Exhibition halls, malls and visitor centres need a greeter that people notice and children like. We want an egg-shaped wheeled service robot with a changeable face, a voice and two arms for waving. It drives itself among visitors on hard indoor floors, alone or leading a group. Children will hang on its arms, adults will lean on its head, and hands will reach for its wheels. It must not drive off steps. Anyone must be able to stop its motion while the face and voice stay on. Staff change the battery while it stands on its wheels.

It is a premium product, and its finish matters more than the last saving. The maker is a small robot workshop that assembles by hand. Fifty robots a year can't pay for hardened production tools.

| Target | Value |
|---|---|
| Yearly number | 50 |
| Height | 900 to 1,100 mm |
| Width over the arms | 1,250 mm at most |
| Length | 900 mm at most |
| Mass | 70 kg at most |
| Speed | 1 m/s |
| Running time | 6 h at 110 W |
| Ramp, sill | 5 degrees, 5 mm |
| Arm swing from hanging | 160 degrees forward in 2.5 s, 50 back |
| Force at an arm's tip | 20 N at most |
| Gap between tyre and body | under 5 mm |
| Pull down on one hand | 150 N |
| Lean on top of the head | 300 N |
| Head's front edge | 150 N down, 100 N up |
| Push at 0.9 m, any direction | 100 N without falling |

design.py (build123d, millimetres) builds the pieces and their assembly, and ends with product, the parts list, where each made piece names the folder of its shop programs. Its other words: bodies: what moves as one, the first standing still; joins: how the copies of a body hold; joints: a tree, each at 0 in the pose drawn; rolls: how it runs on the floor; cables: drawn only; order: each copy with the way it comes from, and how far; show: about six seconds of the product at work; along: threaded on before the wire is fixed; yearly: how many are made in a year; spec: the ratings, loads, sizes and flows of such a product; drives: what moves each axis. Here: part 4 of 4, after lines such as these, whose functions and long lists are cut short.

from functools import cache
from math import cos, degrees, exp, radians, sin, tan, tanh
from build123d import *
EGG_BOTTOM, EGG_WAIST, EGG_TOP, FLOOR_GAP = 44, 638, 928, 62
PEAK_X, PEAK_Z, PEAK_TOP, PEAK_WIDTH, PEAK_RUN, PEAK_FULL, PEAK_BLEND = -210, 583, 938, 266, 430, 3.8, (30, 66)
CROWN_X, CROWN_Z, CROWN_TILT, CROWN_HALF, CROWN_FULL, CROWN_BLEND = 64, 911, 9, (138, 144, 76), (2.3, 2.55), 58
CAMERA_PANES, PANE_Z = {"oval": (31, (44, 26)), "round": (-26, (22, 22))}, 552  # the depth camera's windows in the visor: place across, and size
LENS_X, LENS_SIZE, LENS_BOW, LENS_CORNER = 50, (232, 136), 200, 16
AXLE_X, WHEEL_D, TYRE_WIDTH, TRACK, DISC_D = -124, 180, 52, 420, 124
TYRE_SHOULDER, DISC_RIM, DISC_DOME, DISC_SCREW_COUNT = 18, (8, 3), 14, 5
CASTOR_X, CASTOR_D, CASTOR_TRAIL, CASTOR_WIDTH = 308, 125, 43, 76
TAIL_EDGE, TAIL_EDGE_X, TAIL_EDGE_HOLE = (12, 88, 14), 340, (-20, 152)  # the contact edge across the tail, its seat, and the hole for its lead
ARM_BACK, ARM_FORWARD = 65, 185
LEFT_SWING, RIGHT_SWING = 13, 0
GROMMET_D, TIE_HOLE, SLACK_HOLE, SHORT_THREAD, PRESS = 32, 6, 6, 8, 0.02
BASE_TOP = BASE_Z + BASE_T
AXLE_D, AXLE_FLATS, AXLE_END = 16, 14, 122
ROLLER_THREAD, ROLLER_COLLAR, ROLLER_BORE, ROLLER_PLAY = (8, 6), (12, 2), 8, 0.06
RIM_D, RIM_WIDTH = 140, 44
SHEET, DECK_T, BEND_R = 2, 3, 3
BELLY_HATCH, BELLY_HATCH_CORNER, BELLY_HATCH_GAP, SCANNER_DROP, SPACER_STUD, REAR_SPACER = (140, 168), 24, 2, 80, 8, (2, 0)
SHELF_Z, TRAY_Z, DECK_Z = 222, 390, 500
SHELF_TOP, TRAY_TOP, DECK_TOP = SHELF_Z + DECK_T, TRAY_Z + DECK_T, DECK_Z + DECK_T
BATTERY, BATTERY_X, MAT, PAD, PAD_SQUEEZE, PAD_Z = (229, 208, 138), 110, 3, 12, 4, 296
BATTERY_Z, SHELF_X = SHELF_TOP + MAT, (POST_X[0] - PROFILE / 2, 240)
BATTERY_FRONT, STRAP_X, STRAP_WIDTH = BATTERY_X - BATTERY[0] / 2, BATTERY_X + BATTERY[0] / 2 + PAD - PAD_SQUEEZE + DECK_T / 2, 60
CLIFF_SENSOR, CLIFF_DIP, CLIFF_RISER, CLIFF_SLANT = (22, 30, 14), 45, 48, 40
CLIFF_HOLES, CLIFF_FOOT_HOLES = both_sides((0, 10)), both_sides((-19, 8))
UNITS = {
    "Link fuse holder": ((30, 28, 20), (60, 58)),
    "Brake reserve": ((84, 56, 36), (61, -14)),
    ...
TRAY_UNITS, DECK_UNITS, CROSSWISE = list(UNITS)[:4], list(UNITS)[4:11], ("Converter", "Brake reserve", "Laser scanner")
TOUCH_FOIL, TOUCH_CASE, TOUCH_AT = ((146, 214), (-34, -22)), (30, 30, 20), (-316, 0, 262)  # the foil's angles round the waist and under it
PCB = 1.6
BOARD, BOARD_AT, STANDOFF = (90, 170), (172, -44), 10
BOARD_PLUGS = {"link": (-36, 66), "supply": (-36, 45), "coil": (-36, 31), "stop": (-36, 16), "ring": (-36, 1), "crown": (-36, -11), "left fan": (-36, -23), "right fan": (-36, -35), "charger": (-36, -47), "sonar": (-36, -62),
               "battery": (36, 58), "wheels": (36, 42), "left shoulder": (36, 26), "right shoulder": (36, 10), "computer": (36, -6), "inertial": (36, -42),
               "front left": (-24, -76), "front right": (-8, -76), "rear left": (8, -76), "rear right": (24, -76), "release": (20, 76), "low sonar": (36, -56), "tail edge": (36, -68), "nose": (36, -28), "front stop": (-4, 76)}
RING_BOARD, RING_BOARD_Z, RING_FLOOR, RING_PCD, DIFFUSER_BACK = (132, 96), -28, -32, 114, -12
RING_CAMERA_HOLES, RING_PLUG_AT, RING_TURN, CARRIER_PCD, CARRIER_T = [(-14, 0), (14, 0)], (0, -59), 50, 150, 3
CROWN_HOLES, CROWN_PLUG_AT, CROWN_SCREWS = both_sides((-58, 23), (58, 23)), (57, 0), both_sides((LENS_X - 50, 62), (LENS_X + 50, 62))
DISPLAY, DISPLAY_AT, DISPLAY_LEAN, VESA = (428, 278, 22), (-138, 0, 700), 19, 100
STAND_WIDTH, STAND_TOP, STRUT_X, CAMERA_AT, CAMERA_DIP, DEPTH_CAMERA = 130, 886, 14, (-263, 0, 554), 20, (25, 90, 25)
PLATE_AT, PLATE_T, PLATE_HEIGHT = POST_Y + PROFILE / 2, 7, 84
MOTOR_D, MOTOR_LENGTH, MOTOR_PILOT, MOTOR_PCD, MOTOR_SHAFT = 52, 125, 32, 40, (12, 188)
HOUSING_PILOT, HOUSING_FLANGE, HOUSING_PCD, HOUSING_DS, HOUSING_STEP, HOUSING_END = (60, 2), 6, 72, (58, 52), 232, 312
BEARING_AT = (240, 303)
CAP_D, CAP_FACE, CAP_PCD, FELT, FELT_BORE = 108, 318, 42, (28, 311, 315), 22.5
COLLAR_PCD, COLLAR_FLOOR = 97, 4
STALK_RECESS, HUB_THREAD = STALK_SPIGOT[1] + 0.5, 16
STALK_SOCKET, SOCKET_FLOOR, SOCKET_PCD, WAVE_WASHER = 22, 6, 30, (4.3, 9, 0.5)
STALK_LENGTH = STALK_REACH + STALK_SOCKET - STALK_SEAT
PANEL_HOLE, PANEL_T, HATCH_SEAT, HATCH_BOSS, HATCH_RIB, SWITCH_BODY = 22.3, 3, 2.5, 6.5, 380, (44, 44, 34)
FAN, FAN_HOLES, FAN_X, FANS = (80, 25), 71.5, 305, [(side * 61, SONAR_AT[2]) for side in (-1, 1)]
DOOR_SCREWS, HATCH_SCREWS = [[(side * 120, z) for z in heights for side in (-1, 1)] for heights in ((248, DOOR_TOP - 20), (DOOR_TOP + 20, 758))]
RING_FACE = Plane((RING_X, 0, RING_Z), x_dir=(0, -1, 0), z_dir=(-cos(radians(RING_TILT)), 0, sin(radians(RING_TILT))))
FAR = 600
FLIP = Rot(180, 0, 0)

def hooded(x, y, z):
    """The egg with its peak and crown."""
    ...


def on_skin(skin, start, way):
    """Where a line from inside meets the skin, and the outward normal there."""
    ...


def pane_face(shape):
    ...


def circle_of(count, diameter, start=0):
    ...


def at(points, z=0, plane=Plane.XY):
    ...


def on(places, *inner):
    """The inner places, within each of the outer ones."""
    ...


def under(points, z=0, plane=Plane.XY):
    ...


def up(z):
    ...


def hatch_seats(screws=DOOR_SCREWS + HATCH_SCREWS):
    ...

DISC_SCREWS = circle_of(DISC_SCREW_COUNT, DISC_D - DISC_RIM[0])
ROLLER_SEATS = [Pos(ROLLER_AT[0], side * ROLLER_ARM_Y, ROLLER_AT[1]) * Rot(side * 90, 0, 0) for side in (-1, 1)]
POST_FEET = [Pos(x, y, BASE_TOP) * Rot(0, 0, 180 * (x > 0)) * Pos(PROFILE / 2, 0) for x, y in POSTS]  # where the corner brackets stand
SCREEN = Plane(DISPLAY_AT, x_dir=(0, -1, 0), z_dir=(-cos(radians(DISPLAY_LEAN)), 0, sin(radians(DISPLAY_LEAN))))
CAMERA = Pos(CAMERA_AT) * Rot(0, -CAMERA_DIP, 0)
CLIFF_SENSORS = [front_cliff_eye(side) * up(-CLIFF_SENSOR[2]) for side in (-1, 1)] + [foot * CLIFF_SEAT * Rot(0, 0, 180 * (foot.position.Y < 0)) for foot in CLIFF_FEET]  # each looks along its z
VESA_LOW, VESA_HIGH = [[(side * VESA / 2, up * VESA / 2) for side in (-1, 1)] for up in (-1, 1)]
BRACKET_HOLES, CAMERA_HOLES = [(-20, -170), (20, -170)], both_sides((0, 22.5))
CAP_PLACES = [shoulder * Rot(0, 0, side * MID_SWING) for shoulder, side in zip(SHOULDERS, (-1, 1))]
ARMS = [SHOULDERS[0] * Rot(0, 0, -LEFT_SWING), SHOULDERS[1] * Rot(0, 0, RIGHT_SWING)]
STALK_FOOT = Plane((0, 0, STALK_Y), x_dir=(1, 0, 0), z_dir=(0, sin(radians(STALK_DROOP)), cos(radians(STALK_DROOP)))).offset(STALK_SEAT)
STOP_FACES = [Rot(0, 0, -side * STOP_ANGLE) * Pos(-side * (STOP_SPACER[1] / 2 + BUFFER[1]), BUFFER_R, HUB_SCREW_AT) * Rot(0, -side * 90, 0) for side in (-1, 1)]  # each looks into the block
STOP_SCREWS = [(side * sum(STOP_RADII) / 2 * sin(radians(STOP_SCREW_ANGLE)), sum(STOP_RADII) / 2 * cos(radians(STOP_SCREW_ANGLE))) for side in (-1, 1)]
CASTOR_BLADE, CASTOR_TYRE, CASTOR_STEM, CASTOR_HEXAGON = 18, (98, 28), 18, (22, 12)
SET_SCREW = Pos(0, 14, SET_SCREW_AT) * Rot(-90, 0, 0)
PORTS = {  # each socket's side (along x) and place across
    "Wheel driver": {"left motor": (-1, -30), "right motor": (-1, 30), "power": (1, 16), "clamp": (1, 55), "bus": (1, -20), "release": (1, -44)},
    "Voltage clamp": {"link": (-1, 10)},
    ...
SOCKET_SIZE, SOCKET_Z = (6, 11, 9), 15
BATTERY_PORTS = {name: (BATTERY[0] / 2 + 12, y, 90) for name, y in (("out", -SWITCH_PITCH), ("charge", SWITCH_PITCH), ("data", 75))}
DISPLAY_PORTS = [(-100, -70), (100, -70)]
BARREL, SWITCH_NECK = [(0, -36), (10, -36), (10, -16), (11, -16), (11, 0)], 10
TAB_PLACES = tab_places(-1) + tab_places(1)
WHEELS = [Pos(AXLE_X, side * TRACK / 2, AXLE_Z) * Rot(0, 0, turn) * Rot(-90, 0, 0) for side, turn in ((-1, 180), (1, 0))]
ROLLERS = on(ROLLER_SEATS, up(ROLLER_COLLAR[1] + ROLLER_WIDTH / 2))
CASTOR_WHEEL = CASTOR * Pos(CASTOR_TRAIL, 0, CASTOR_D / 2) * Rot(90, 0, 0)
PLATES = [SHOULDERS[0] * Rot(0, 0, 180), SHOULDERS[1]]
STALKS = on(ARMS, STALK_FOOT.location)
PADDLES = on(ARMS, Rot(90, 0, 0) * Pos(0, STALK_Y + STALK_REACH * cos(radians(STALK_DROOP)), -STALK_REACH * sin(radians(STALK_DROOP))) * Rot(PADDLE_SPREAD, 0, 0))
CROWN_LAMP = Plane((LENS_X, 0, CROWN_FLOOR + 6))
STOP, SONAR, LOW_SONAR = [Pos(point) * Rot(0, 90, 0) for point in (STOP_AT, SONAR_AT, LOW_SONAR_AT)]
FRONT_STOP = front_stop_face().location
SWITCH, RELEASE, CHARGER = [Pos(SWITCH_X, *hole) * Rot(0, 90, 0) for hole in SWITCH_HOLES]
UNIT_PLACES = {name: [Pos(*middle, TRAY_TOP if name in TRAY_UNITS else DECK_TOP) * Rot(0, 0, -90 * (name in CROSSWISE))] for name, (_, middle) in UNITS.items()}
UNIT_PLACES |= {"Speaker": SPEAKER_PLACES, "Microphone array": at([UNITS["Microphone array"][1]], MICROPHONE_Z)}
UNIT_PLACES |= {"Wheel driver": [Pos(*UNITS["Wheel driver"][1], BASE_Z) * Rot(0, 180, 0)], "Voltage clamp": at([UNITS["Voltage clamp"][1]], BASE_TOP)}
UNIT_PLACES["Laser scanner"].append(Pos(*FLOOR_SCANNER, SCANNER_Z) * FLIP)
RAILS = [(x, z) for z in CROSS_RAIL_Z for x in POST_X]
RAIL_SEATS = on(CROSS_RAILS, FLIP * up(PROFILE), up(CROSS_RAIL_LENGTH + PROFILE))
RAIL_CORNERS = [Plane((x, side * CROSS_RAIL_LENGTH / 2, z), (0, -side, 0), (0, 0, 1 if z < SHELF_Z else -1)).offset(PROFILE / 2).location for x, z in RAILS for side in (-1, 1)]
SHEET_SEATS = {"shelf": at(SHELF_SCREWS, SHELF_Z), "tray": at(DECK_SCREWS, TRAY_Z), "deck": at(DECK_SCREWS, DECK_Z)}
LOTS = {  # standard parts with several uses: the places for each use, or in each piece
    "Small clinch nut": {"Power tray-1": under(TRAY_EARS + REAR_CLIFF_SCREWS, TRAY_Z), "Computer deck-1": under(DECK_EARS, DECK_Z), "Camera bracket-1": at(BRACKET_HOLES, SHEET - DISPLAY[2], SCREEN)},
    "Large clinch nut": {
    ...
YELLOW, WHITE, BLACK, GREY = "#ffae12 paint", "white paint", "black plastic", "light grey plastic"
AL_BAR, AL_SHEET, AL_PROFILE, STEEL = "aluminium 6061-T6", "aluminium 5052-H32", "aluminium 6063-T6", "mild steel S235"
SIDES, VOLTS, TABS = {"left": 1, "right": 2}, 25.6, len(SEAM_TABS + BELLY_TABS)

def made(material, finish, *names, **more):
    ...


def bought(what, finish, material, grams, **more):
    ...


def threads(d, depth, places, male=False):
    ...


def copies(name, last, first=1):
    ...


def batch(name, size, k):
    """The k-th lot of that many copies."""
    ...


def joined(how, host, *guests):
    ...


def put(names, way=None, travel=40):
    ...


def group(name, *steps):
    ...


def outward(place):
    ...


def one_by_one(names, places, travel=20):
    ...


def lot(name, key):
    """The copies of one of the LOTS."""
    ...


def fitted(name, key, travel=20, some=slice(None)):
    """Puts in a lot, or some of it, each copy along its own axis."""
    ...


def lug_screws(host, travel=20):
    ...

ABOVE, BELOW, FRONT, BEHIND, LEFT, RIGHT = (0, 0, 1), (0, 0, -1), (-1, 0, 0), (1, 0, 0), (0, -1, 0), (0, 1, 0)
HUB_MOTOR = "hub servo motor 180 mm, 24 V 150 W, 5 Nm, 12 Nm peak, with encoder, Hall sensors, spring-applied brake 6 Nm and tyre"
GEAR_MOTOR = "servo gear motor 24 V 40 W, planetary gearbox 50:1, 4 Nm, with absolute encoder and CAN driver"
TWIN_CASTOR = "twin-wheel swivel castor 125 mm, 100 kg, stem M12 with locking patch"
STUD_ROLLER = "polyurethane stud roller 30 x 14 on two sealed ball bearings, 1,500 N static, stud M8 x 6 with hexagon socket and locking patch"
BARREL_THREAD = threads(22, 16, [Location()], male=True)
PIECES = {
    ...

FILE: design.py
    **made(AL_BAR, "aluminium", "Bearing cap", threads=[t for d, points in ((4, circle_of(3, COLLAR_PCD, 90)), (5, STOP_SCREWS)) for t in threads(d, CAP_FACE - HOUSING_END, at(points, CAP_FACE))]),
    **made(AL_BAR, "aluminium", "Bearing spacer"),
    **made(AL_BAR, "aluminium", "Arm hub", threads=threads(8, HUB_THREAD - STALK_RECESS, [STALK_FOOT.offset(-STALK_RECESS).location])),
    **made(AL_BAR, WHITE, "Stalk", threads=threads(4, SHORT_THREAD, at(circle_of(3, SOCKET_PCD, 270), STALK_LENGTH))),
    "Hub motor stator": bought(HUB_MOTOR, "steel", "steel", 1750),
    "Hub motor rotor": bought(HUB_MOTOR, "black paint", "aluminium", 1050, threads=threads(3, 6, at(DISC_SCREWS, RIM_WIDTH / 2))),
    "Tyre": bought(HUB_MOTOR, "black rubber", "rubber", 500),
    "Castor stem": bought(TWIN_CASTOR, "zinc steel", "steel", 120, threads=threads(12, CASTOR_STEM, [up(BASE_TOP) * FLIP], male=True)),
    "Castor body": bought(TWIN_CASTOR, "white plastic", "PA6-GF30", 380),
    "Castor wheel": bought(TWIN_CASTOR, "white plastic", "PA6", 300),
    "Castor tyre": bought(TWIN_CASTOR, "black rubber", "TPU", 140),
    "Roller stud": bought(STUD_ROLLER, "blackened steel", "steel", 10, threads=threads(*ROLLER_THREAD, [Location()], male=True)),
    "Tip roller": bought(STUD_ROLLER, "black rubber", "TPU", 30),
    "Shoulder motor": bought(GEAR_MOTOR, "black paint", "steel", 1200, threads=threads(5, 10, at(circle_of(4, MOTOR_PCD, 45), PLATE_AT))),
    "Shoulder motor shaft": bought(GEAR_MOTOR, "steel", "steel", 45),
    "Slip clutch": bought("ball-detent overload clutch 5 Nm that engages once a turn, with elastomer insert, keyed hubs 12 and 18", "blackened steel", "steel", 280, threads=threads(4, 8, [SET_SCREW])),
    "Shaft key": bought("parallel key DIN 6885 A 6 x 6 x 18", "steel", "steel", 5),
    "Circlip": bought("circlip DIN 471 20 x 1.2", "blackened steel", "spring steel", 1, flexible=True),
    "Felt ring": bought("felt ring 22.5 x 28 x 4", "grey paint", "felt", 1),
    "Stop spacer": bought("spacer sleeve 6.2 x 10 x 6", "zinc steel", "steel", 2),
    "Battery": bought("LiFePO4 battery pack 25.6 V 30 Ah, 50 A, with BMS protection, thermistor, charge counter on CAN, 40 A output fuse and 15 A charging fuse", "#27405c plastic", "ABS", 7000),
    "Wheel driver": bought("two-channel servo motor driver 24 V, 15 A, 30 A peak, CAN, with two brake outputs and an input for their forced release", "black paint", "aluminium", 420),
    "Voltage clamp": bought("braking chopper 32 V 25 A with its own resistor", "aluminium", "aluminium", 110),
    "Brake reserve": bought("buffer module 24 V 0.8 Ah, NiMH, with its own charger and 2 A fuse", BLACK, "ABS", 330),
    "Converter": bought("DC-DC converter 24 V to 12 V 10 A, with fused outputs", "aluminium", "aluminium", 230),
    "Inertial sensor": bought("inertial sensor module 3.3 V, I2C", BLACK, "ABS", 25),
    "Fuse block": bought("blade fuse block 32 V, six ways: 30 A, 7.5 A, 5 A, 3 A, 3 A, 2 A", BLACK, "PA6", 180),
    "Link fuse holder": bought("mini blade fuse holder 32 V, two ways: 2 A, 2 A", BLACK, "PA6", 20),
    "Contactor": bought("two-pole DC contactor 50 A with mirror contact, coil 24 V 3 W", BLACK, "PA6", 280),
    "Navigation computer": bought("fanless computer 12 V 30 W with CAN", "black paint", "aluminium", 800),
    "Face computer": bought("fanless computer 12 V 12 W with HDMI and audio", "black paint", "aluminium", 500),
    "Router": bought("5G and Wi-Fi router 12 V 6 W", "dark grey paint", "aluminium", 170),
    "Amplifier": bought("audio amplifier 24 V, 2 x 10 W", "aluminium", "aluminium", 130),
    "Microphone array": bought("USB microphone array 5 V", BLACK, "ABS", 45),
    "Laser scanner": bought("2D lidar 5 V, USB, 12 m", BLACK, "ABS", 110),
    "Speaker": bought("boxed loudspeaker 8 ohm 10 W", BLACK, "ABS", 380),
    "Scanner spacer": bought("hexagon spacer M4 x 80, male and female", "zinc steel", "steel", 34, threads=threads(4, SPACER_STUD, [Location()], male=True) + threads(4, SHORT_THREAD, [up(SCANNER_DROP)])),
    "Cliff sensor": bought("infrared time-of-flight distance sensor 5 V, 2 m, 100 Hz, beam 2 degrees, with open-collector pulse-width output, 1 microsecond a millimetre", BLACK, "ABS", 10, threads=threads(3, 5, under(CLIFF_HOLES))),
    "Sonar sensor": bought("ultrasonic distance sensor 5 V, 2 m, cone 60 degrees, neck 22 mm, with open-collector switching output", BLACK, "PA6", 25, threads=BARREL_THREAD),
    "Nose touch sensor": bought("capacitive touch sensor 5 V with self-adhesive electrode foil and open-collector switching output", BLACK, "PET", 50),
    "Tail contact edge": bought("self-adhesive safety contact edge 12 x 14 x 88, normally closed, 24 V 30 mA", "white plastic", "TPE", 15),
    **{name: bought("gap-filling two-part polyurethane adhesive", GREY, "resin", grams) for name, grams in (("Hatch frame bed", 115), ("Crown frame bed", 30))},
    "Plate pin": bought("spring pin ISO 8752 5 x 20", "blackened steel", "spring steel", 2),
    "Display": bought("19 inch open-frame LCD 12 V 25 W, VESA 100", BLACK, "steel", 2600, threads=threads(4, 11, under(VESA_LOW + VESA_HIGH, -DISPLAY[2]))),
    "Depth camera": bought("USB depth camera 5 V, 90 x 25 x 25", "dark grey paint", "aluminium", 75, threads=threads(3, 5, under(CAMERA_HOLES))),
    "Ring camera": bought("USB fisheye camera 5 V, 38 x 38", "black paint", "aluminium", 55, threads=threads(3, 6, under(RING_CAMERA_HOLES))),
    "Camera dome window": bought("smoked camera dome 72 mm", "#15161a plastic", "PC", 18),
    "Fan": bought("fan 80 x 25, 24 V 2 W", BLACK, "PBT-GF30", 85),
    "Stop button": bought("emergency stop button 22 mm with key lug, two NC contacts, 24 V 3 A", "red plastic", "PA6", 60, threads=BARREL_THREAD),
    "Main switch": bought("rotary battery switch with key, neck 22 mm with key lug and locating peg, 48 V 50 A", BLACK, "PA6", 110, threads=threads(22, SWITCH_NECK, [up(-PANEL_T) * FLIP], male=True)),
    "Brake release switch": bought("latching key switch 22 mm with key lug, one NO and one NC contact, 24 V 3 A", BLACK, "PA6", 60, threads=BARREL_THREAD),
    "Charging socket": bought("keyed charging socket 22 mm with key lug, three shrouded contacts, 36 V 16 A", "chrome", "zinc", 40, threads=BARREL_THREAD),
    "Panel nut": bought("panel nut M22 x 1", BLACK, "PA6", 2, threads=threads(22, 5, [up(5)])),
    "Slot nut": bought("slot nut M5 with spring ball, for slot 6", "zinc steel", "steel", 3, threads=threads(5, 4.8, [up(-0.6)])),
    "Corner bracket": bought("die-cast corner bracket 28 x 28 x 20 with locating tabs, for slot 6", "aluminium", "aluminium", 13),
    "Base grommet": bought("grommet for a 32 mm hole in 5 mm sheet", "black rubber", "rubber EPDM", 2),
    "Deck grommet": bought("grommet for a 32 mm hole in 3 mm sheet", "black rubber", "rubber EPDM", 2),
    "Pin bush": bought("grommet for a 24 mm hole in 3 mm sheet", "black rubber", "rubber EPDM", 1),
    "Lug sleeve": bought("knurled compression limiter 8 x 10 x 6", "brass", "brass", 1.5),
    "Stop sleeve": bought("knurled compression limiter 5.5 x 7 x 6", "brass", "brass", 1),
    "Lug washer": bought("thick washer DIN 7349 5.3 x 15 x 2", "zinc steel", "steel", 2.4),
    "Rail washer": bought("extra large washer ISO 7094 5.5 x 18 x 2", "zinc steel", "steel", 3.6),
    "Pan sleeve": bought("spacer sleeve 5.5 x 7 x 8", "zinc steel", "steel", 1),
    "Rubber washer": bought("rubber washer 7 x 20 x 2.5", "black rubber", "rubber EPDM", 1),
    "Pan washer": bought("body washer 5.3 x 20 x 1.5", "zinc steel", "steel", 3),
    "Pan lock washer": bought("serrated conical spring lock washer 5.3 x 9 x 0.6", "zinc steel", "spring steel", 0.2),  # pressed flat against the post, through body washer and steel sleeve
}

STANDARD_PARTS = {  # the thread lock is a nylon patch to DIN 267-28, on the screw as bought; screws that pass through ABS go in dry
    "BEARING 6804": ["Bearing inner ring", "Bearing outer ring"],
    "FOOT 10x3": ["Buffer"],
    "ISO2338 4x10": ["Stalk dowel"],
    "ISO4026 M4x8": ["Set screw, thread lock"],
    "ISO10511 M4": ["Speaker lock nut"],
    "DIN137 M4": ["Wave washer"],
    "CLINCH M4": ["Small clinch nut"],
    "CLINCH M5": ["Large clinch nut"],
    "STANDOFF M3x10": ["Standoff"],
    "INSERT M3x6": ["Lamp insert"],
    "INSERT M4x8": ["Cover insert"],
    "ISO4762 M4x35": ["Tail cover screw"],
    "ISO4762 M4x30": ["Fan screw"],
    "ISO4762 M5x12": ["Plate screw, thread lock", "Housing screw, thread lock", "Stop screw, thread lock"],
    "ISO4762 M5x16": ["Post screw, thread lock"],
    "ISO4762 M6x16": ["Axle bolt, thread lock", "Tail bolt, thread lock"],
    "ISO4762 M6x25": ["Axle cap bolt, thread lock"],
    "ISO4762 M6x30": ["Roller arm bolt, thread lock"],
    "ISO4762 M6x40": ["Hub screw, thread lock"],
    "ISO4762 M8x25": ["Stalk bolt, thread lock"],
    "ISO7380 M3x6": ["Sensor screw", "Board screw"],
    "ISO7380 M3x8": ["Carrier screw", "Disc screw, thread lock"],
    "ISO7380 M4x8": ["Unit screw"],
    "ISO7380 M4x10": ["Hatch screw", "Collar screw"],
    "ISO7380 M4x12": ["Display screw", "Cap screw, thread lock", "Paddle screw", "Arch screw, thread lock"],
    "ISO7380 M4x16": ["Speaker bolt"],
    "ISO7380 M5x8": ["Deck screw, thread lock", "Stand screw, thread lock", "Bracket screw, thread lock"],
    "ISO7380 M5x12": ["Strap screw, thread lock", "Pan post screw, thread lock", "Motor screw, thread lock"],
    "ISO7380 M5x16": ["Lug screw, thread lock"],
    "ISO7380 M5x20": ["Pan screw"],
    "ISO7380 M5x35": ["Rail screw, thread lock"],
}
PIECES |= {name: {"bought": size} for size, names in STANDARD_PARTS.items() for name in names}
PIECES["Disc screw, thread lock"]["finish"] = "zinc steel"

JOINS = [
    *joined("glue", "Hood-1", "Left peak liner-1", "Right peak liner-1", "Crown frame bed-1", "Hatch frame bed-1"),
    *joined("glue", "Crown frame-1", "Crown frame bed-1", "Crown lens-1"),
    *joined("glue", "Hatch frame-1", "Hatch frame bed-1"),
    *joined("glue", "Visor window-1", "Oval camera pane-1", "Round camera pane-1", "Left cliff pocket-1", "Right cliff pocket-1"),
    *joined("glue", "Belly pan-1", "Nose touch sensor-1", "Front stop seat-1"),
    *joined("glue", "Tail cover-1", "Tail contact edge-1"),
    *[[f"Seam shim-{k}", f"Seam tab-{k}", "glue"] for k in range(1, 2 * TABS + 1)],
    *joined("glue", "Ring housing-1", "Belly pan-1", "Ring diffuser-1"),
    *joined("glue", "Ring bezel-1", "Ring diffuser-1", "Camera dome window-1"),
    *joined("glue", "Display-1", "Display mask-1"),
    *joined("glue", "Battery tray-1", "Battery mat-1"),
    *joined("glue", "Battery strap-1", "Strap pad-1"),
    *[[guest, host, "press"] for name in ("Small clinch nut", "Large clinch nut", "Cover insert", "Lug sleeve") for host in LOTS[name] for guest in lot(name, host)],
    *joined("press", "Power tray-1", *copies("Standoff", 6)),
    *joined("press", "Ring carrier-1", *copies("Lamp insert", 3)),
    *joined("press", "Crown lamp tray-1", *copies("Lamp insert", 9, 4)),
    *joined("press", "Ring housing-1", *copies("Lamp insert", 12, 10)),
    *joined("press", "Crown frame-1", *copies("Lamp insert", 16, 13)),
]
for side, k in SIDES.items():
    JOINS += [
        *joined("glue", f"{side.title()} cheek-1", "Visor window-1", f"{side.title()} upper lug-1", f"{side.title()} lower lug-1", *batch("Seam tab", TABS, k)),
        *joined("press", f"Shoulder shaft-{k}", *batch("Bearing inner ring", 2, k)),
        *[[pin, f"Post-{post}", "press"] for pin, post in zip(batch("Plate pin", 2, k), (k, k + 2))],
        *joined("press", f"Arm hub-{k}", f"Stalk dowel-{k}"),
        *joined("glue", f"Bearing cap-{k}", f"Felt ring-{k}"),
        *joined("press", f"Stop block-{k}", *batch("Stop sleeve", 2, k)),
        *joined("glue", f"Stop block-{k}", *batch("Buffer", 2, k)),
        *joined("glue", f"Paddle-{k}", f"Palm cap-{k}"),
        *joined("snap", f"Paddle-{k}", f"Paddle cover-{k}"),
    ]


def wheel_steps(side, k):
    out = outward(WHEELS[k - 1])
    return [
        put(f"{side.title()} arch liner-1", BELOW, 140),
        put([f"Arch screw, thread lock-{k}", f"Arch screw, thread lock-{k + 2}"], BELOW),
        group(f"{side} drive", put([f"Hub motor stator-{k}", f"Hub motor rotor-{k}", f"Tyre-{k}"]), put(f"Hub disc-{k}", out), put(batch("Disc screw, thread lock", DISC_SCREW_COUNT, k), out)),
        put(f"@{side} drive", BELOW, 120),
        put(f"Axle cap-{k}", BELOW),
        put(batch("Axle cap bolt, thread lock", 2, k), BELOW),
        put(f"{side.title()} roller arm-1", BELOW),
        put(batch("Roller arm bolt, thread lock", 2, k), BELOW),
    ]


def post_steps(k):
    """Its bracket's tab enters the base and clocks it."""
    n = len(RAIL_CORNERS) + k
    one = slice(n - 1, n)
    return [
        group(f"post {k}", put(f"Post-{k}"), put(lot("Slot nut", "upright")[one], BELOW), put(f"Corner bracket-{n}", Plane(POST_FEET[k - 1]).x_dir), *fitted("Bracket screw, thread lock", "upright", some=one)),
        put(f"@post {k}", ABOVE),
        *fitted("Bracket screw, thread lock", "level", some=one),
        put(f"Post screw, thread lock-{k}", BELOW),
    ]


def rail_steps(k):
    """Its brackets' tabs slide down the posts' slots and keep it square; its end screws set its height."""
    pair, travel = slice(2 * k - 2, 2 * k), DECK_Z - RAILS[k - 1][1] + 60
    top_nuts = [nut for sheet in SHEET_SEATS for nut in lot("Slot nut", sheet)]
    rail, nuts = put(f"@rail {k}", ABOVE, travel), put(lot("Slot nut", "upright")[pair], ABOVE, travel)
    return [
        group(
            f"rail {k}",
            put(f"Cross rail-{k}"),
            *[put(nut, way, 80) for row in (top_nuts, lot("Slot nut", "level")) for nut, way in zip(row[pair], (LEFT, RIGHT))],
            put(batch("Corner bracket", 2, k), outward(RAIL_CORNERS[pair][0])),
            *fitted("Bracket screw, thread lock", "level", some=pair),
        ),
        *([rail, nuts] if RAILS[k - 1][1] < SHELF_Z else [nuts, rail]),
        *fitted("Bracket screw, thread lock", "upright", some=pair),
        *[step for name in ("Rail washer", "Rail screw, thread lock") for step in one_by_one(batch(name, 2, k), RAIL_SEATS[pair], 45)],
    ]


def cliff_group(k):
    holder, sensor = ["Left cliff pocket-1", "Right cliff pocket-1", *copies("Cliff bracket", 2)][k - 1], Plane(CLIFF_SENSORS[k - 1])
    return group(f"cliff {k}", put(holder), put(f"Cliff sensor-{k}", sensor.y_dir if "pocket" in holder else sensor.z_dir), *fitted("Sensor screw", f"cliff {k}"))


def shoulder_steps(side, k):
    """Shaft, stop and cap are built on the bench, then the whole shoulder, which goes onto the posts' pins."""
    out, hand = outward(ARMS[k - 1]), Plane(ARMS[k - 1]).y_dir
    inner, outer = [[f"Bearing inner ring-{n}", f"Bearing outer ring-{n}"] for n in (2 * k - 1, 2 * k)]
    return [
        group(f"{side} shaft", put(f"Shoulder shaft-{k}"), put(outer, -out, 120), put(f"Bearing spacer-{k}", -out, 120), put(inner, -out, 60), put(f"Circlip-{k}", -out, 60), put(f"Shaft key-{k}", -hand)),
        group(f"{side} stop", put(f"Stop block-{k}"), put(batch("Stop sleeve", 2, k), -out), *one_by_one(batch("Buffer", 2, k), [CAP_PLACES[k - 1] * face * FLIP for face in STOP_FACES])),
        group(f"{side} cap", put(f"Bearing cap-{k}"), put(f"Felt ring-{k}", -out), put(f"@{side} stop", out), put(batch("Stop screw, thread lock", 2, k), out)),
        group(
            f"{side} shoulder",
            put(f"Shoulder plate-{k}"),
            put([f"Shoulder motor-{k}", f"Shoulder motor shaft-{k}"], -out),
            put(batch("Motor screw, thread lock", 4, k), out),
            put(f"Slip clutch-{k}", out),
            put(f"Set screw, thread lock-{k}", hand),
            put(f"Shoulder housing-{k}", out, 70),
            put(batch("Housing screw, thread lock", 4, k), out),
            put(f"@{side} shaft", out, 120),
            put(f"@{side} cap", out),
            put(batch("Cap screw, thread lock", 3, k), out),
            put(f"Arm hub-{k}", out),
            put(f"Stop spacer-{k}", -hand),
            put(f"Hub screw, thread lock-{k}", -hand, 60),
            put(f"Stalk dowel-{k}", outward(STALKS[k - 1])),
        ),
        put(batch("Plate pin", 2, k), out),
        put(f"@{side} shoulder", out, 140),
        put(batch("Plate screw, thread lock", 4, k), out),
    ]


def arm_steps(side, k):
    out, along, paddle = outward(ARMS[k - 1]), outward(STALKS[k - 1]), Plane(PADDLES[k - 1])
    return [
        put(f"{side.title()} collar-1", out, 70),
        put(batch("Collar screw", 3, k), out, 70),
        put(f"Shoulder ball-{k}", out),
        put(f"Stalk-{k}", along, 60),
        put(f"Stalk bolt, thread lock-{k}", along, 160),
        put(f"Paddle-{k}", along, 70),
        put(batch("Wave washer", 3, k), along, 160),
        put(batch("Paddle screw", 3, k), along, 160),
        put(f"Paddle cover-{k}", paddle.y_dir),
        put(f"Palm cap-{k}", (-paddle.y_dir - paddle.z_dir).normalized(), 70),
    ]


ORDER = [  # the cables are laid and plugged in before the shells close them in
    put("Base plate-1"),
    *[step for k in SIDES.values() for step in (put(f"Speaker-{k}", BELOW), put(batch("Speaker bolt", 2, k), BELOW), put(batch("Speaker lock nut", 2, k), ABOVE))],
    put(copies("Base grommet", 2) + ["Voltage clamp-1"], ABOVE),
    put(copies("Axle block", 2) + copies("Pan post", 4) + ["Wheel driver-1"], BELOW),
    put(copies("Axle bolt, thread lock", 8) + copies("Pan post screw, thread lock", 4) + ["Tail bar-1"], ABOVE),
    put(copies("Tail bolt, thread lock", 4) + copies("Scanner spacer", 3), BELOW),
    *fitted("Unit screw", "clamp"),
    *[step for k in range(1, 5) for step in post_steps(k)],
    *[step for side, k in SIDES.items() for step in wheel_steps(side, k)],
    put(["Castor stem-1", "Castor body-1", "Castor wheel-1", *copies("Castor tyre", 2)], BELOW),  # before the cover, so that a spanner reaches its hexagon
    group("tail cover", put("Tail cover-1"), *fitted("Cover insert", "Tail cover-1", 50), put("Tail contact edge-1", BEHIND)),
    put("@tail cover", ABOVE),
    put(copies("Tail cover screw", 2), BELOW),
    put(batch("Slot nut", 4, 1), ABOVE, 110),
    put(batch("Slot nut", 4, 2), ABOVE, 110),
    *rail_steps(1),
    *rail_steps(2),
    group("battery tray", put("Battery tray-1"), *fitted("Large clinch nut", "Battery tray-1"), put(["Battery mat-1", "Battery stop-1"], ABOVE), *fitted("Deck screw, thread lock", "stop")),
    put("@battery tray", ABOVE, 300),
    *fitted("Deck screw, thread lock", "shelf"),
    *rail_steps(3),
    *rail_steps(4),
    *[cliff_group(k) for k in range(1, 5)],
    group(
        "power tray",
        put("Power tray-1"),
        *fitted("Small clinch nut", "Power tray-1"),
        *fitted("Large clinch nut", "Power tray-1"),
        put(copies("Standoff", 6), BELOW),
        put(copies("Deck grommet", 2) + [f"{name}-1" for name in TRAY_UNITS] + ["Base controller board-1", "@cliff 3", "@cliff 4"], ABOVE),
        put(lot("Unit screw", "tray") + copies("Board screw", 13, 8), ABOVE),
    ),
    put("@power tray", ABOVE, 150),
    *fitted("Deck screw, thread lock", "tray"),
    *[step for side, k in SIDES.items() for step in shoulder_steps(side, k)],
    *rail_steps(5),
    *rail_steps(6),
    group("camera", put("Camera bracket-1"), *fitted("Small clinch nut", "Camera bracket-1", 10), put("Depth camera-1", outward(CAMERA)), *fitted("Sensor screw", "camera")),
    group("strut", put("Display strut-1"), *fitted("Large clinch nut", "Display strut-1", 10)),
    group(
        "display",
        put("Display stand-1"),
        *fitted("Large clinch nut", "Display stand-1", 10),
        put("@camera", SCREEN.z_dir),
        *fitted("Unit screw", "camera", 12),
        put("Display-1", SCREEN.z_dir),
        put("Display mask-1", SCREEN.z_dir),
        put("@strut", -SCREEN.z_dir),
        put(copies("Display screw", 4), -SCREEN.z_dir, 15),
    ),
    group(
        "switches",
        put("Switch panel-1"),
        *fitted("Large clinch nut", "Switch panel-1"),
        put(["Brake release switch-1", "Charging socket-1"], BEHIND),
        put(["Main switch-1", *batch("Panel nut", 2, 2)], FRONT),
        put("Panel nut-5", BEHIND),
    ),
    group(
        "deck",
        put("Computer deck-1"),
        *fitted("Small clinch nut", "Computer deck-1"),
        *fitted("Large clinch nut", "Computer deck-1"),
        put("@switches", BEHIND, 60),
        *fitted("Deck screw, thread lock", "panel"),
        put(copies("Deck grommet", 7, 3) + copies("Pin bush", 2) + [f"{name}-1" for name in DECK_UNITS], ABOVE),
        *fitted("Unit screw", "deck"),
        put("@display", ABOVE, 60),
        put(copies("Stand screw, thread lock", 4), BELOW),
    ),
    put("@deck", ABOVE),
    *fitted("Deck screw, thread lock", "deck"),
    # Face and hood are each bonded in a jig, which holds the shells by their trimmed edges and the lugs on pins where the frame has its threads.
    # The forming tool gives only the shells' inside, so what has to lie flush is set from the outside: the frames on their beds, and the seams by their shims.
    *[group(f"tab-{k}", put(f"Seam tab-{k}"), put(f"Seam shim-{k}", outward(place), 10)) for k, place in enumerate(TAB_PLACES, 1)],
    *[
        group(
            f"{side} cheek",
            put(f"{side.title()} cheek-1"),
            put([f"{side.title()} upper lug-1", f"{side.title()} lower lug-1", *batch("@tab", TABS, k)], -outward(ARMS[k - 1]), 120),
            put([f"Lug sleeve-{k}", f"Lug sleeve-{k + 2}"], ABOVE, 10),
        )
        for side, k in SIDES.items()
    ],
    group(
        "face",
        put("Visor window-1"),
        *[put(f"{shape.title()} camera pane-1", pane_face(shape).z_dir, 10) for shape in CAMERA_PANES],
        put("@left cheek", (-1, -1, 0), 300),
        put("@right cheek", (-1, 1, 0), 300),
        put(["@cliff 1", "@cliff 2"], BEHIND, 100),
    ),
    {"put": ["@face"], "path": [[0, 0, 36], [-FAR, 0, 0]]},
    *[{"put": copies(name, 2), "path": [[0, 0, 140], [FAR, 0, 0]]} for name in ("Lug washer", "Lug screw, thread lock")],
    *lug_screws("Left upper lug-1"),
    *lug_screws("Right upper lug-1"),
    group(
        "ring lamp",
        put("Ring carrier-1"),
        put(copies("Lamp insert", 3) + ["Ring camera-1"], RING_FACE.z_dir, 50),
        *fitted("Sensor screw", "ring"),
        put("Ring lamp board-1", RING_FACE.z_dir),
        put(copies("Board screw", 3), RING_FACE.z_dir),
    ),
    group(
        "ring",
        put("Ring housing-1"),
        put(copies("Lamp insert", 12, 10), -RING_FACE.z_dir),
        put("Ring diffuser-1", RING_FACE.z_dir),
        put("Ring bezel-1", -RING_FACE.z_dir),
        put("Camera dome window-1", RING_FACE.z_dir),
    ),
    group(
        "belly",
        put("Belly pan-1"),
        put("@ring", -RING_FACE.z_dir, 60),
        put("@ring lamp", -RING_FACE.z_dir, 60),
        put(copies("Carrier screw", 3), -RING_FACE.z_dir),
        put("Nose touch sensor-1", BEHIND, 100),
        put("Front stop seat-1", outward(FRONT_STOP)),
        put("Stop button-2", outward(FRONT_STOP), 60),
        put("Panel nut-7", -outward(FRONT_STOP)),
        put(copies("Rubber washer", 4), ABOVE),
        put(copies("Pan sleeve", 4), BELOW),
        put(batch("Rubber washer", 4, 2), BELOW),
    ),
    {"put": ["@belly"], "path": [[-4.5, 0, -20], [0, 0, -500]]},  # with the frame hanging in slings round its shoulder housings; it stays on when a wheel or the floor scanner is changed
    put(copies("Pan washer", 4), BELOW, 20),
    put(copies("Pan lock washer", 4), BELOW, 20),
    put(copies("Pan screw", 4), BELOW, 25),
    *[put([f"Roller stud-{k}", f"Tip roller-{k}"], outward(ROLLER_SEATS[k - 1]), 20) for k in SIDES.values()],  # after the pan, whose arches pass only the bare arms
    group("belly hatch", put("Belly hatch-1"), *fitted("Cover insert", "Belly hatch-1"), put("Laser scanner-2", ABOVE, 50), *fitted("Unit screw", "scanner")),
    {"put": ["@belly hatch"], "path": [[0, 0, -30], [-420, 0, 0]]},  # this way is free while the robot stands on the floor
    put(copies("Hatch screw", 11, 9), BELOW, 20),
    group(
        "crown lamp",
        put("Crown lamp tray-1"),
        put(copies("Lamp insert", 9, 4), ABOVE, 70),
        put(["Crown lamp board-1", "Microphone array-1"], ABOVE, 70),
        put(copies("Board screw", 7, 4) + copies("Carrier screw", 9, 8), ABOVE, 70),
    ),
    group("crown frame", put("Crown frame-1"), put(copies("Lamp insert", 16, 13), BELOW), *fitted("Lug sleeve", "Crown frame-1"), put("Crown frame bed-1", ABOVE, 60)),
    group("hatch frame", put("Hatch frame-1"), put(lot("Lug sleeve", "Hatch frame-1"), FRONT), *fitted("Cover insert", "Hatch frame-1"), put("Hatch frame bed-1", BEHIND, 100)),
    group(
        "hood",
        put("Hood-1"),
        put("Left peak liner-1", BELOW, 200),
        put("Right peak liner-1", BELOW, 200),
        put("@crown frame", BELOW, 100),
        put("Crown lens-1", ABOVE),
        put("@hatch frame", FRONT, 100),
        put("@crown lamp", BELOW, 60),
        put(copies("Carrier screw", 7, 4), BELOW),
    ),
    put("@hood", (1, 0, 1), 900),
    *lug_screws("Hatch frame-1", 80),
    *lug_screws("Crown frame-1", 420),
    put("Battery-1", BEHIND, 360),
    group("strap", put("Battery strap-1"), put("Strap pad-1", FRONT)),
    {"put": ["@strap"], "turn": {"at": [STRAP_X + DECK_T / 2, 0, SHELF_TOP], "axis": [0, 1, 0], "angle": 7}, "path": [[1, 0, 8], [140, 0, 0]]},
    put(copies("Strap screw, thread lock", 2), BEHIND, 80),
    group(
        "hatch",
        put("Service hatch-1"),
        *fitted("Cover insert", "Service hatch-1"),
        put(["Stop button-1", "Sonar sensor-1"], BEHIND, 90),
        put(copies("Panel nut", 2), FRONT),
        put(copies("Fan", 2), FRONT),
        put(copies("Fan screw", 4), FRONT),
    ),
    put("@hatch", BEHIND, 100),
    *one_by_one(batch("Hatch screw", 4, 2), hatch_seats(HATCH_SCREWS)),
    group("door", put("Battery door-1"), put("Sonar sensor-2", BEHIND, 60), put("Panel nut-6", FRONT)),
    put("@door", BEHIND, 100),
    *one_by_one(copies("Hatch screw", 4), hatch_seats(DOOR_SCREWS)),
    *[step for side, k in SIDES.items() for step in arm_steps(side, k)],
]

ARM_PIECES = ["Shoulder motor shaft", "Slip clutch", "Set screw, thread lock", "Shoulder shaft", "Shaft key", "Bearing spacer", "Circlip", "Arm hub", "Stop spacer", "Hub screw, thread lock", "Stalk dowel", "Shoulder ball", "Stalk", "Stalk bolt, thread lock", "Paddle", "Paddle cover", "Palm cap"]
SWINGS = {"left": LEFT_SWING, "right": RIGHT_SWING}


def port(unit, name, copy=1):
    """The mouth of a unit's socket, looking out."""
    (length, _, height), (side, y) = UNITS[unit][0], PORTS[unit][name]
    return UNIT_PLACES[unit][copy - 1] * Pos(side * (length / 2 + SOCKET_SIZE[0]), y, min(height / 2, SOCKET_Z)) * Rot(0, side * 90, 0)


def plug(name):
    return Pos(*BOARD_AT, TRAY_Z + STANDOFF + PCB) * Pos(*BOARD_PLUGS[name])


def lead(d, start, end, way=""):
    """A cable from socket to socket. Its way lists runs: x80 runs to x = 80, a bare letter to where the cable ends, and y86,z100 on a slant. With no way it is a straight link."""
    radius = 3.4 * d
    last = (end * up(1.5 * radius)).position
    corners = [start.position, (start * up(1.5 * radius)).position] if way else [start.position]
    for run in way.split():
        goals = {word[0]: word[1:] for word in run.split(",")}
        corners.append(Vector([float(goals[axis] or final) if axis in goals else now for axis, now, final in zip("xyz", corners[-1], last)]))
    corners.append(end.position)
    ways = [(b - a).normalized() for a, b in zip(corners, corners[1:])]
    through = [(corners[0], ways[0])]
    for corner, before, after in zip(corners[1:], ways, ways[1:]):
        setback = radius * (before - after).length / (before + after).length
        if setback > 0.1:
            through += [(corner - before * setback, before), (corner + after * setback, after)]
    return {"d": d, "finish": "black rubber", "through": [["chassis", list(point), list(heading)] for point, heading in [*through, (corners[-1], ways[-1])]]}


BATTERY_OUT, BATTERY_IN, BATTERY_DATA = [Pos(BATTERY_X, 0, BATTERY_Z) * Pos(point) * Rot(0, 90, 0) for point in BATTERY_PORTS.values()]
AXLE_ENDS = on(WHEELS, up(AXLE_END - TRACK / 2) * FLIP)
MOTOR_POWER, MOTOR_BUS = [on(PLATES, Pos(MOTOR_D / 2 + 6, y, PLATE_AT - MOTOR_LENGTH + 14) * Rot(0, 90, 0)) for y in (-6, 6)]
SWITCH_IN, SWITCH_OUT = on([SWITCH], *under([(10, 0), (-10, 0)], -PANEL_T - SWITCH_BODY[2]))
STOP_LOOP, FRONT_STOP_LOOP, SONAR_LEAD, LOW_SONAR_LEAD = on([STOP, FRONT_STOP, SONAR, LOW_SONAR], up(BARREL[0][1]) * FLIP)
NOSE_LEAD, TAIL_EDGE_LEAD = Pos(TOUCH_AT) * Rot(0, 90, 0), Pos(TAIL_EDGE_X, *TAIL_EDGE_HOLE) * Rot(0, -90, 0)
CHARGE_LEAD, INHIBIT_LEAD = on([CHARGER], *under([(4, 0), (-6, 0)], BARREL[0][1]))
RELEASE_IN, RELEASE_OUT, RELEASE_LOOP = on([RELEASE], *under([(-5, 0), (3, -5), (3, 5)], BARREL[0][1]))
CLIFF_PLUGS = on(CLIFF_SENSORS, Pos(0, CLIFF_SENSOR[1] / 2 + SOCKET_SIZE[0], CLIFF_SENSOR[2] / 2) * Rot(-90, 0, 0))
DISPLAY_VIDEO, DISPLAY_POWER = under(DISPLAY_PORTS, -DISPLAY[2] - 6, SCREEN)
FAN_LEADS = under([(y, z - FAN[0] / 2 + 1) for y, z in FANS], FAN_X - FAN[1], Plane.YZ)
RING_PLUG, RING_CAMERA_PLUG = RING_FACE.location * Pos(*RING_PLUG_AT, RING_BOARD_Z) * FLIP, RING_FACE.location * up(RING_FLOOR) * FLIP
CROWN_PLUG = CROWN_LAMP.location * Pos(CROWN_PLUG_AT) * FLIP
MICROPHONE_PLUG = UNIT_PLACES["Microphone array"][0] * up(-SOCKET_SIZE[2]) * FLIP
DEPTH_CAMERA_PLUG = CAMERA * Pos(0, -DEPTH_CAMERA[1] / 2, DEPTH_CAMERA[2] / 2) * Rot(90, 0, 0)

product = {
    "name": "Opti greeting robot",
    "yearly": 50,
    "pieces": PIECES,
    "bodies": {
        "chassis": ["Base plate-1"],
        **{f"{side} wheel": [f"Hub motor rotor-{k}", f"Tyre-{k}", f"Hub disc-{k}", *batch("Disc screw, thread lock", DISC_SCREW_COUNT, k)] for side, k in SIDES.items()},
        **{f"{side} arm": [f"{name}-{k}" for name in ARM_PIECES] + batch("Bearing inner ring", 2, k) + batch("Wave washer", 3, k) + batch("Paddle screw", 3, k) for side, k in SIDES.items()},
        **{f"{side} roller": [f"Tip roller-{k}"] for side, k in SIDES.items()},
        "castor": ["Castor body-1"],
        "castor wheel": ["Castor wheel-1", *copies("Castor tyre", 2)],
    },
    "joins": JOINS,
    "joints": [
        *[{"name": f"{side} wheel", "type": "hinge", "on": "chassis", "moves": f"{side} wheel", "at": list(WHEELS[k - 1].position), "axis": [0, -1, 0]} for side, k in SIDES.items()],
        *[{"name": f"{side} shoulder", "type": "hinge", "on": "chassis", "moves": f"{side} arm", "at": list((ARMS[k - 1] * up(BEARING_AT[1])).position), "axis": [0, 1, 0],
           "range": [-ARM_BACK - SWINGS[side], ARM_FORWARD - SWINGS[side]]} for side, k in SIDES.items()],
        *[{"name": f"{side} roller", "type": "hinge", "on": "chassis", "moves": f"{side} roller", "at": list(ROLLERS[k - 1].position), "axis": [0, -1, 0]} for side, k in SIDES.items()],
        {"name": "castor swivel", "type": "hinge", "on": "chassis", "moves": "castor", "at": [CASTOR_X, 0, CASTOR_D], "axis": [0, 0, 1]},
        {"name": "castor wheel", "type": "hinge", "on": "castor", "moves": "castor wheel", "at": list(CASTOR_WHEEL.position), "axis": [0, -1, 0]},
    ],
    "drives": [
        *[{"joint": f"{side} wheel", "by": [f"Hub motor stator-{k}", f"Hub motor rotor-{k}"], "rated": 5, "peak": 12, "speed": 640, "brake": True} for side, k in SIDES.items()],
        *[{"joint": f"{side} shoulder", "by": [f"Shoulder motor-{k}", f"Shoulder motor shaft-{k}"], "rated": 4, "peak": 5, "speed": 90, "brake": False} for side, k in SIDES.items()],
    ],
    "rolls": {"along": [-1, 0, 0], "wheels": [["left wheel", "Tyre-1"], ["right wheel", "Tyre-2"], ["castor wheel", *copies("Castor tyre", 2)]]},
    # Rails
    #   25.6 V, 40 A: battery (own protection and fuse) > main switch > fuse block, on 2 x 4 mm2 (8 mm).
    #   29.2 V, 10 A: charging socket > the battery's charging input (15 A fuse), on 2 x 1.5 mm2 (6 mm).
    #   25.6 V, 30 A: fuse block > contactor's first pole > wheel driver (22 A peak), on 2 x 4 mm2. The voltage clamp, on the same wire from the driver's link, takes the 31 J of a stop when the contactor is open.
    #   25.6 V, 5 A: fuse block > contactor's second pole > both shoulder motors (2 A each), on 2 x 0.75 mm2 (5 mm).
    #   12 V, 10 A: fuse block (7.5 A) > converter > both computers, display and router (73 W at most).
    #   25.6 V, 3 A: fuse block > amplifier > both speakers.
    #   25.6 V, 3 A: fuse block > base controller, which makes 5 V and 3.3 V, and switches contactor coil, ring lamp, crown lamp and both fans.
    #   25.6 V, 1.2 A peak: stop loop > 22 ohm on the base controller > link fuses > the contactor's two outputs. It closes only once the link is charged, and not at all if its mirror contact shows a weld.
    #   The two 2 A link fuses stand 10 mm from the contactor, on 2 x 4 mm2, and guard the thin lead, its 5 A plug and the board's tracks against the drives' rails.
    #   24 V, 2 A: fuse block > brake reserve > brake release switch > the wheel driver's release input > both brakes (0.8 A, for an hour).
    #   5 V: the computers' USB sockets > both laser scanners, depth camera, ring camera and microphones.
    # Hub motors: phases (15 A peak), Hall sensors, encoder and brake (24 V, 0.4 A) share one 7 mm lead through each axle, which plugs into the wheel driver right over the belly hatch.
    # The wheel driver's ramps hold every start and stop to 1.5 m/s2, forward and backward.
    # Shoulder motors: driver and absolute encoder are built in. They, the wheel driver, the battery's BMS and the navigation computer each have a CAN lead to the base controller.
    # Inertial sensor: 3.3 V and I2C from the base controller. Cliff sensors, sonars and nose touch sensor: 5 V from it, and an input each; the tail's contact edge lies in the low sonar's input.
    # The cliff sensors look outside the track, 640 mm ahead of the wheels and 400 mm behind the backing castor, through open holes in visor and door.
    # Each reports its distance. The base controller follows the slow change at a ramp's ends, up to 120 mm from the taught distance.
    # A jump of 40 mm either way within 0.1 s or at start-up, or a missing pulse, stops the robot, so a nearer echo acts as a drop does.
    # The lower scanner looks all round at 53 mm over the floor, but for the wheels' shadows; the upper one and the depth camera look ahead, and the sonars back.
    # The low sonar, 300 mm up, covers the castor's shadow. The robot backs at 0.3 m/s at most (3 J, stopped in 60 mm); a touch at nose or tail stops it and lets it only move away.
    # Stop buttons, at back and front: each has a contact on either side of the contactor's coil, all in series, so either cuts the drives and leaves the computers on.
    # The wheels' brakes then stop the robot from 1 m/s in about 0.38 m and hold it on a ramp; the arms, which have no brake, sink.
    # Brake release: its key opens the stop loop and frees the wheels even with the battery flat or switched off; about 25 N then rolls the robot.
    # Charger: its plug bridges the socket's third contact to minus, which holds the contactor open.
    # On the base controller each pin-out has a plug of its own series or pin count, so no lead fits a socket that would harm it or bridge the stop loop.
    # The leads of service hatch, battery door, belly hatch and belly pan each lie in a loop, which lets these come far enough off to be unplugged.
    "cables": [
        lead(8, BATTERY_OUT, SWITCH_IN, "z460 x z"),
        lead(8, SWITCH_OUT, port("Fuse block", "in"), "x z"),
        lead(8, port("Fuse block", "wheels"), port("Contactor", "wheels in"), "z463 y z"),
        lead(8, port("Contactor", "wheels"), port("Wheel driver", "power"), "x-110 y,z260 z195 x-205 z"),
        lead(7, port("Wheel driver", "left motor"), AXLE_ENDS[0], "y,z100 x,z"),
        lead(7, port("Wheel driver", "right motor"), AXLE_ENDS[1], "y,z100 x,z"),
        lead(6, BATTERY_IN, CHARGE_LEAD, "x284 z460 x z"),
        lead(3, BATTERY_DATA, plug("battery"), "x276 z370 y37 x298 z440 x y z"),
        lead(4, STOP_LOOP, plug("stop"), "x40 z690 x210 z560 x260 z510 x230 z y x"),
        lead(4, FRONT_STOP_LOOP, plug("front stop"), "z190 x-190 z450 y12 x60 x,y z"),
        lead(3, SONAR_LEAD, plug("sonar"), "y20 x50 z615 x235 z540 y-45 z495 y x z"),
        lead(3, FAN_LEADS[0], plug("left fan"), "x235 z660 x20 z630 x205 z580 y-35 x230 z495 y x z"),
        lead(3, FAN_LEADS[1], plug("right fan"), "x235 z660 x20 z630 x205 z555 x230 y-5 z490 y x z"),
        lead(3, RING_PLUG, plug("ring"), "z290 x-236 z190 x-206 z440 x y z"),
        lead(3, RING_CAMERA_PLUG, port("Face computer", "camera"), "y50 z370 x-236 z190 x-206 z475 x75 y z x"),
        lead(5, port("Fuse block", "shoulders"), port("Contactor", "shoulders in"), "x225 y55 z475 y20 x260 y x z"),
        lead(5, port("Contactor", "right shoulder"), MOTOR_POWER[1], "z x100 y x"),

        lead(5, port("Contactor", "left shoulder"), MOTOR_POWER[0], "x60 z485 x95 y z x"),
        lead(8, port("Wheel driver", "clamp"), port("Voltage clamp", "link"), "x-205 z190 x-155 x,z"),
        lead(5, port("Fuse block", "converter"), port("Converter", "in"), "x40 y-105 z555 x y z"),
        lead(4, port("Fuse block", "board"), plug("supply"), "x225 y10 z485 y40 x y z"),
        lead(4, port("Fuse block", "amplifier"), port("Amplifier", "power"), "x y"),
        lead(3, port("Fuse block", "reserve"), port("Brake reserve", "in"), "x z562 y-109 z"),
        lead(3, RELEASE_IN, port("Brake reserve", "out"), "x220 y-35 z470 y-95 x z"),
        lead(3, RELEASE_OUT, port("Wheel driver", "release"), "x215 y z473 x-95 z180 x-200 z"),
        lead(3, RELEASE_LOOP, plug("release"), "x205 z525 x230 z445 y x z"),
        lead(3, INHIBIT_LEAD, plug("charger"), "x215 z470 y x z"),
        lead(4, plug("coil"), port("Contactor", "coil"), "z425 x z455 y z"),
        lead(8, port("Contactor", "link"), port("Link fuse holder", "in")),
        lead(3, plug("link"), port("Link fuse holder", "out"), "z430 y x115 z"),
        lead(4, plug("left shoulder"), MOTOR_BUS[0], "z475 x z y"),
        lead(4, plug("right shoulder"), MOTOR_BUS[1], "z x y"),
        lead(4, plug("wheels"), port("Wheel driver", "bus"), "z475 y30 x-95 y,z260 z180 x-200 z"),
        lead(4, plug("computer"), port("Navigation computer", "bus"), "z425 x110 y-105 x80 z x50 y-55 x y"),
        lead(3, plug("inertial"), port("Inertial sensor", "data"), "z425 y-135 z x y"),
        lead(4, port("Navigation computer", "router"), port("Router", "navigation"), "x95 z550 y-120 x y z"),
        lead(4, port("Face computer", "router"), port("Router", "face"), "x95 z550 y z x"),
        lead(3, port("Face computer", "sound"), port("Amplifier", "in"), "x y"),
        lead(4, port("Converter", "navigation"), port("Navigation computer", "power"), "z550 y x70 z x"),
        lead(4, port("Converter", "face"), port("Face computer", "power"), "y100 z550 y x z"),
        lead(4, port("Converter", "display"), DISPLAY_POWER, "z x y"),
        lead(3, port("Converter", "router"), port("Router", "power"), "y z540 x z"),
        lead(4, port("Face computer", "display"), DISPLAY_VIDEO, "x65 y z x"),
        lead(4, port("Navigation computer", "camera"), DEPTH_CAMERA_PLUG, "x70 y-190 x-190 z y x"),
        lead(3, port("Navigation computer", "scanner"), port("Laser scanner", "data"), "x100 z540 y-75 x-145 z x y"),
        lead(3, port("Navigation computer", "floor scanner"), port("Laser scanner", "data", 2), "x85 z476 y-119,z438 z222 y-105,z180 z114 x-69,y-87 y-62 x,z y"),
        lead(3, CLIFF_PLUGS[0], plug("front left"), "y-95 x-195 z510 y-175 x85 y z465 x z"),
        lead(3, CLIFF_PLUGS[1], plug("front right"), "y95 x-200 z510 x90 y z475 y-90 x y z"),
        lead(3, CLIFF_PLUGS[2], plug("rear left"), "y-145 x y z"),
        lead(3, CLIFF_PLUGS[3], plug("rear right"), "x y z"),
        lead(3, LOW_SONAR_LEAD, plug("low sonar"), "y-124 x154 z241 x84 z380,y-123 z421 x y"),
        lead(3, TAIL_EDGE_LEAD, plug("tail edge"), "y-44 x290 x249,z160 x150 y x70 z421 x"),
        lead(3, NOSE_LEAD, plug("nose"), "y-25 x-236 z190 x-206 y z380 x-100 z470 x"),
        lead(3, CROWN_PLUG, plug("crown"), "y z570 x225 z495 x z"),
        lead(3, MICROPHONE_PLUG, port("Face computer", "microphones"), "z920 y x z"),
        lead(3, port("Amplifier", "left"), port("Speaker", "in"), "x-85 y-125 z540 x80 z y x"),
        lead(3, port("Amplifier", "right"), port("Speaker", "in", 2), "z540 x80 y125 z x"),
    ],
    "order": ORDER,
    "show": [
        {"light": True, "seconds": 0.5},
        {"move": {"roll": 600, "left shoulder": -45, "right shoulder": 30}, "seconds": 1.2},
        {"move": {"left shoulder": 140, "right shoulder": 153}, "seconds": 2.1},
        {"move": {"left shoulder": 100, "right shoulder": 180}, "seconds": 0.5},
        {"move": {"left shoulder": 145, "right shoulder": 135}, "seconds": 0.5},
        {"move": {"roll": 0, "left shoulder": 0, "right shoulder": 0}, "seconds": 2.2},
    ],
    "spec": {
        "size": [None, None, 1000], "grams": 55000, "volts": VOLTS, "watts": 110, "run_hours": 6,
        "loads": [  # a child hangs on an arm, an adult leans on the crown or its lens, and a hand presses or lifts the peak
            {"on": "Paddle-1", "newtons": 150, "way": list(BELOW)},
            {"on": "Hood-1", "newtons": 300, "way": list(BELOW), "at": list(on_skin(hooded, (CROWN_X, 100, EGG_WAIST), ABOVE)[0])},
            {"on": "Crown lens-1", "newtons": 300, "way": list(BELOW), "at": list(on_skin(hooded, (LENS_X, 0, EGG_WAIST), ABOVE)[0])},
            {"on": "Hood-1", "newtons": 150, "way": list(BELOW), "at": list(on_skin(hooded, (PEAK_X, 0, EGG_WAIST), ABOVE)[0])},
            {"on": "Hood-1", "newtons": 100, "way": list(ABOVE), "at": list(on_skin(hooded, (PEAK_X, 0, EGG_WAIST), ABOVE)[0])},
        ],
    },
}
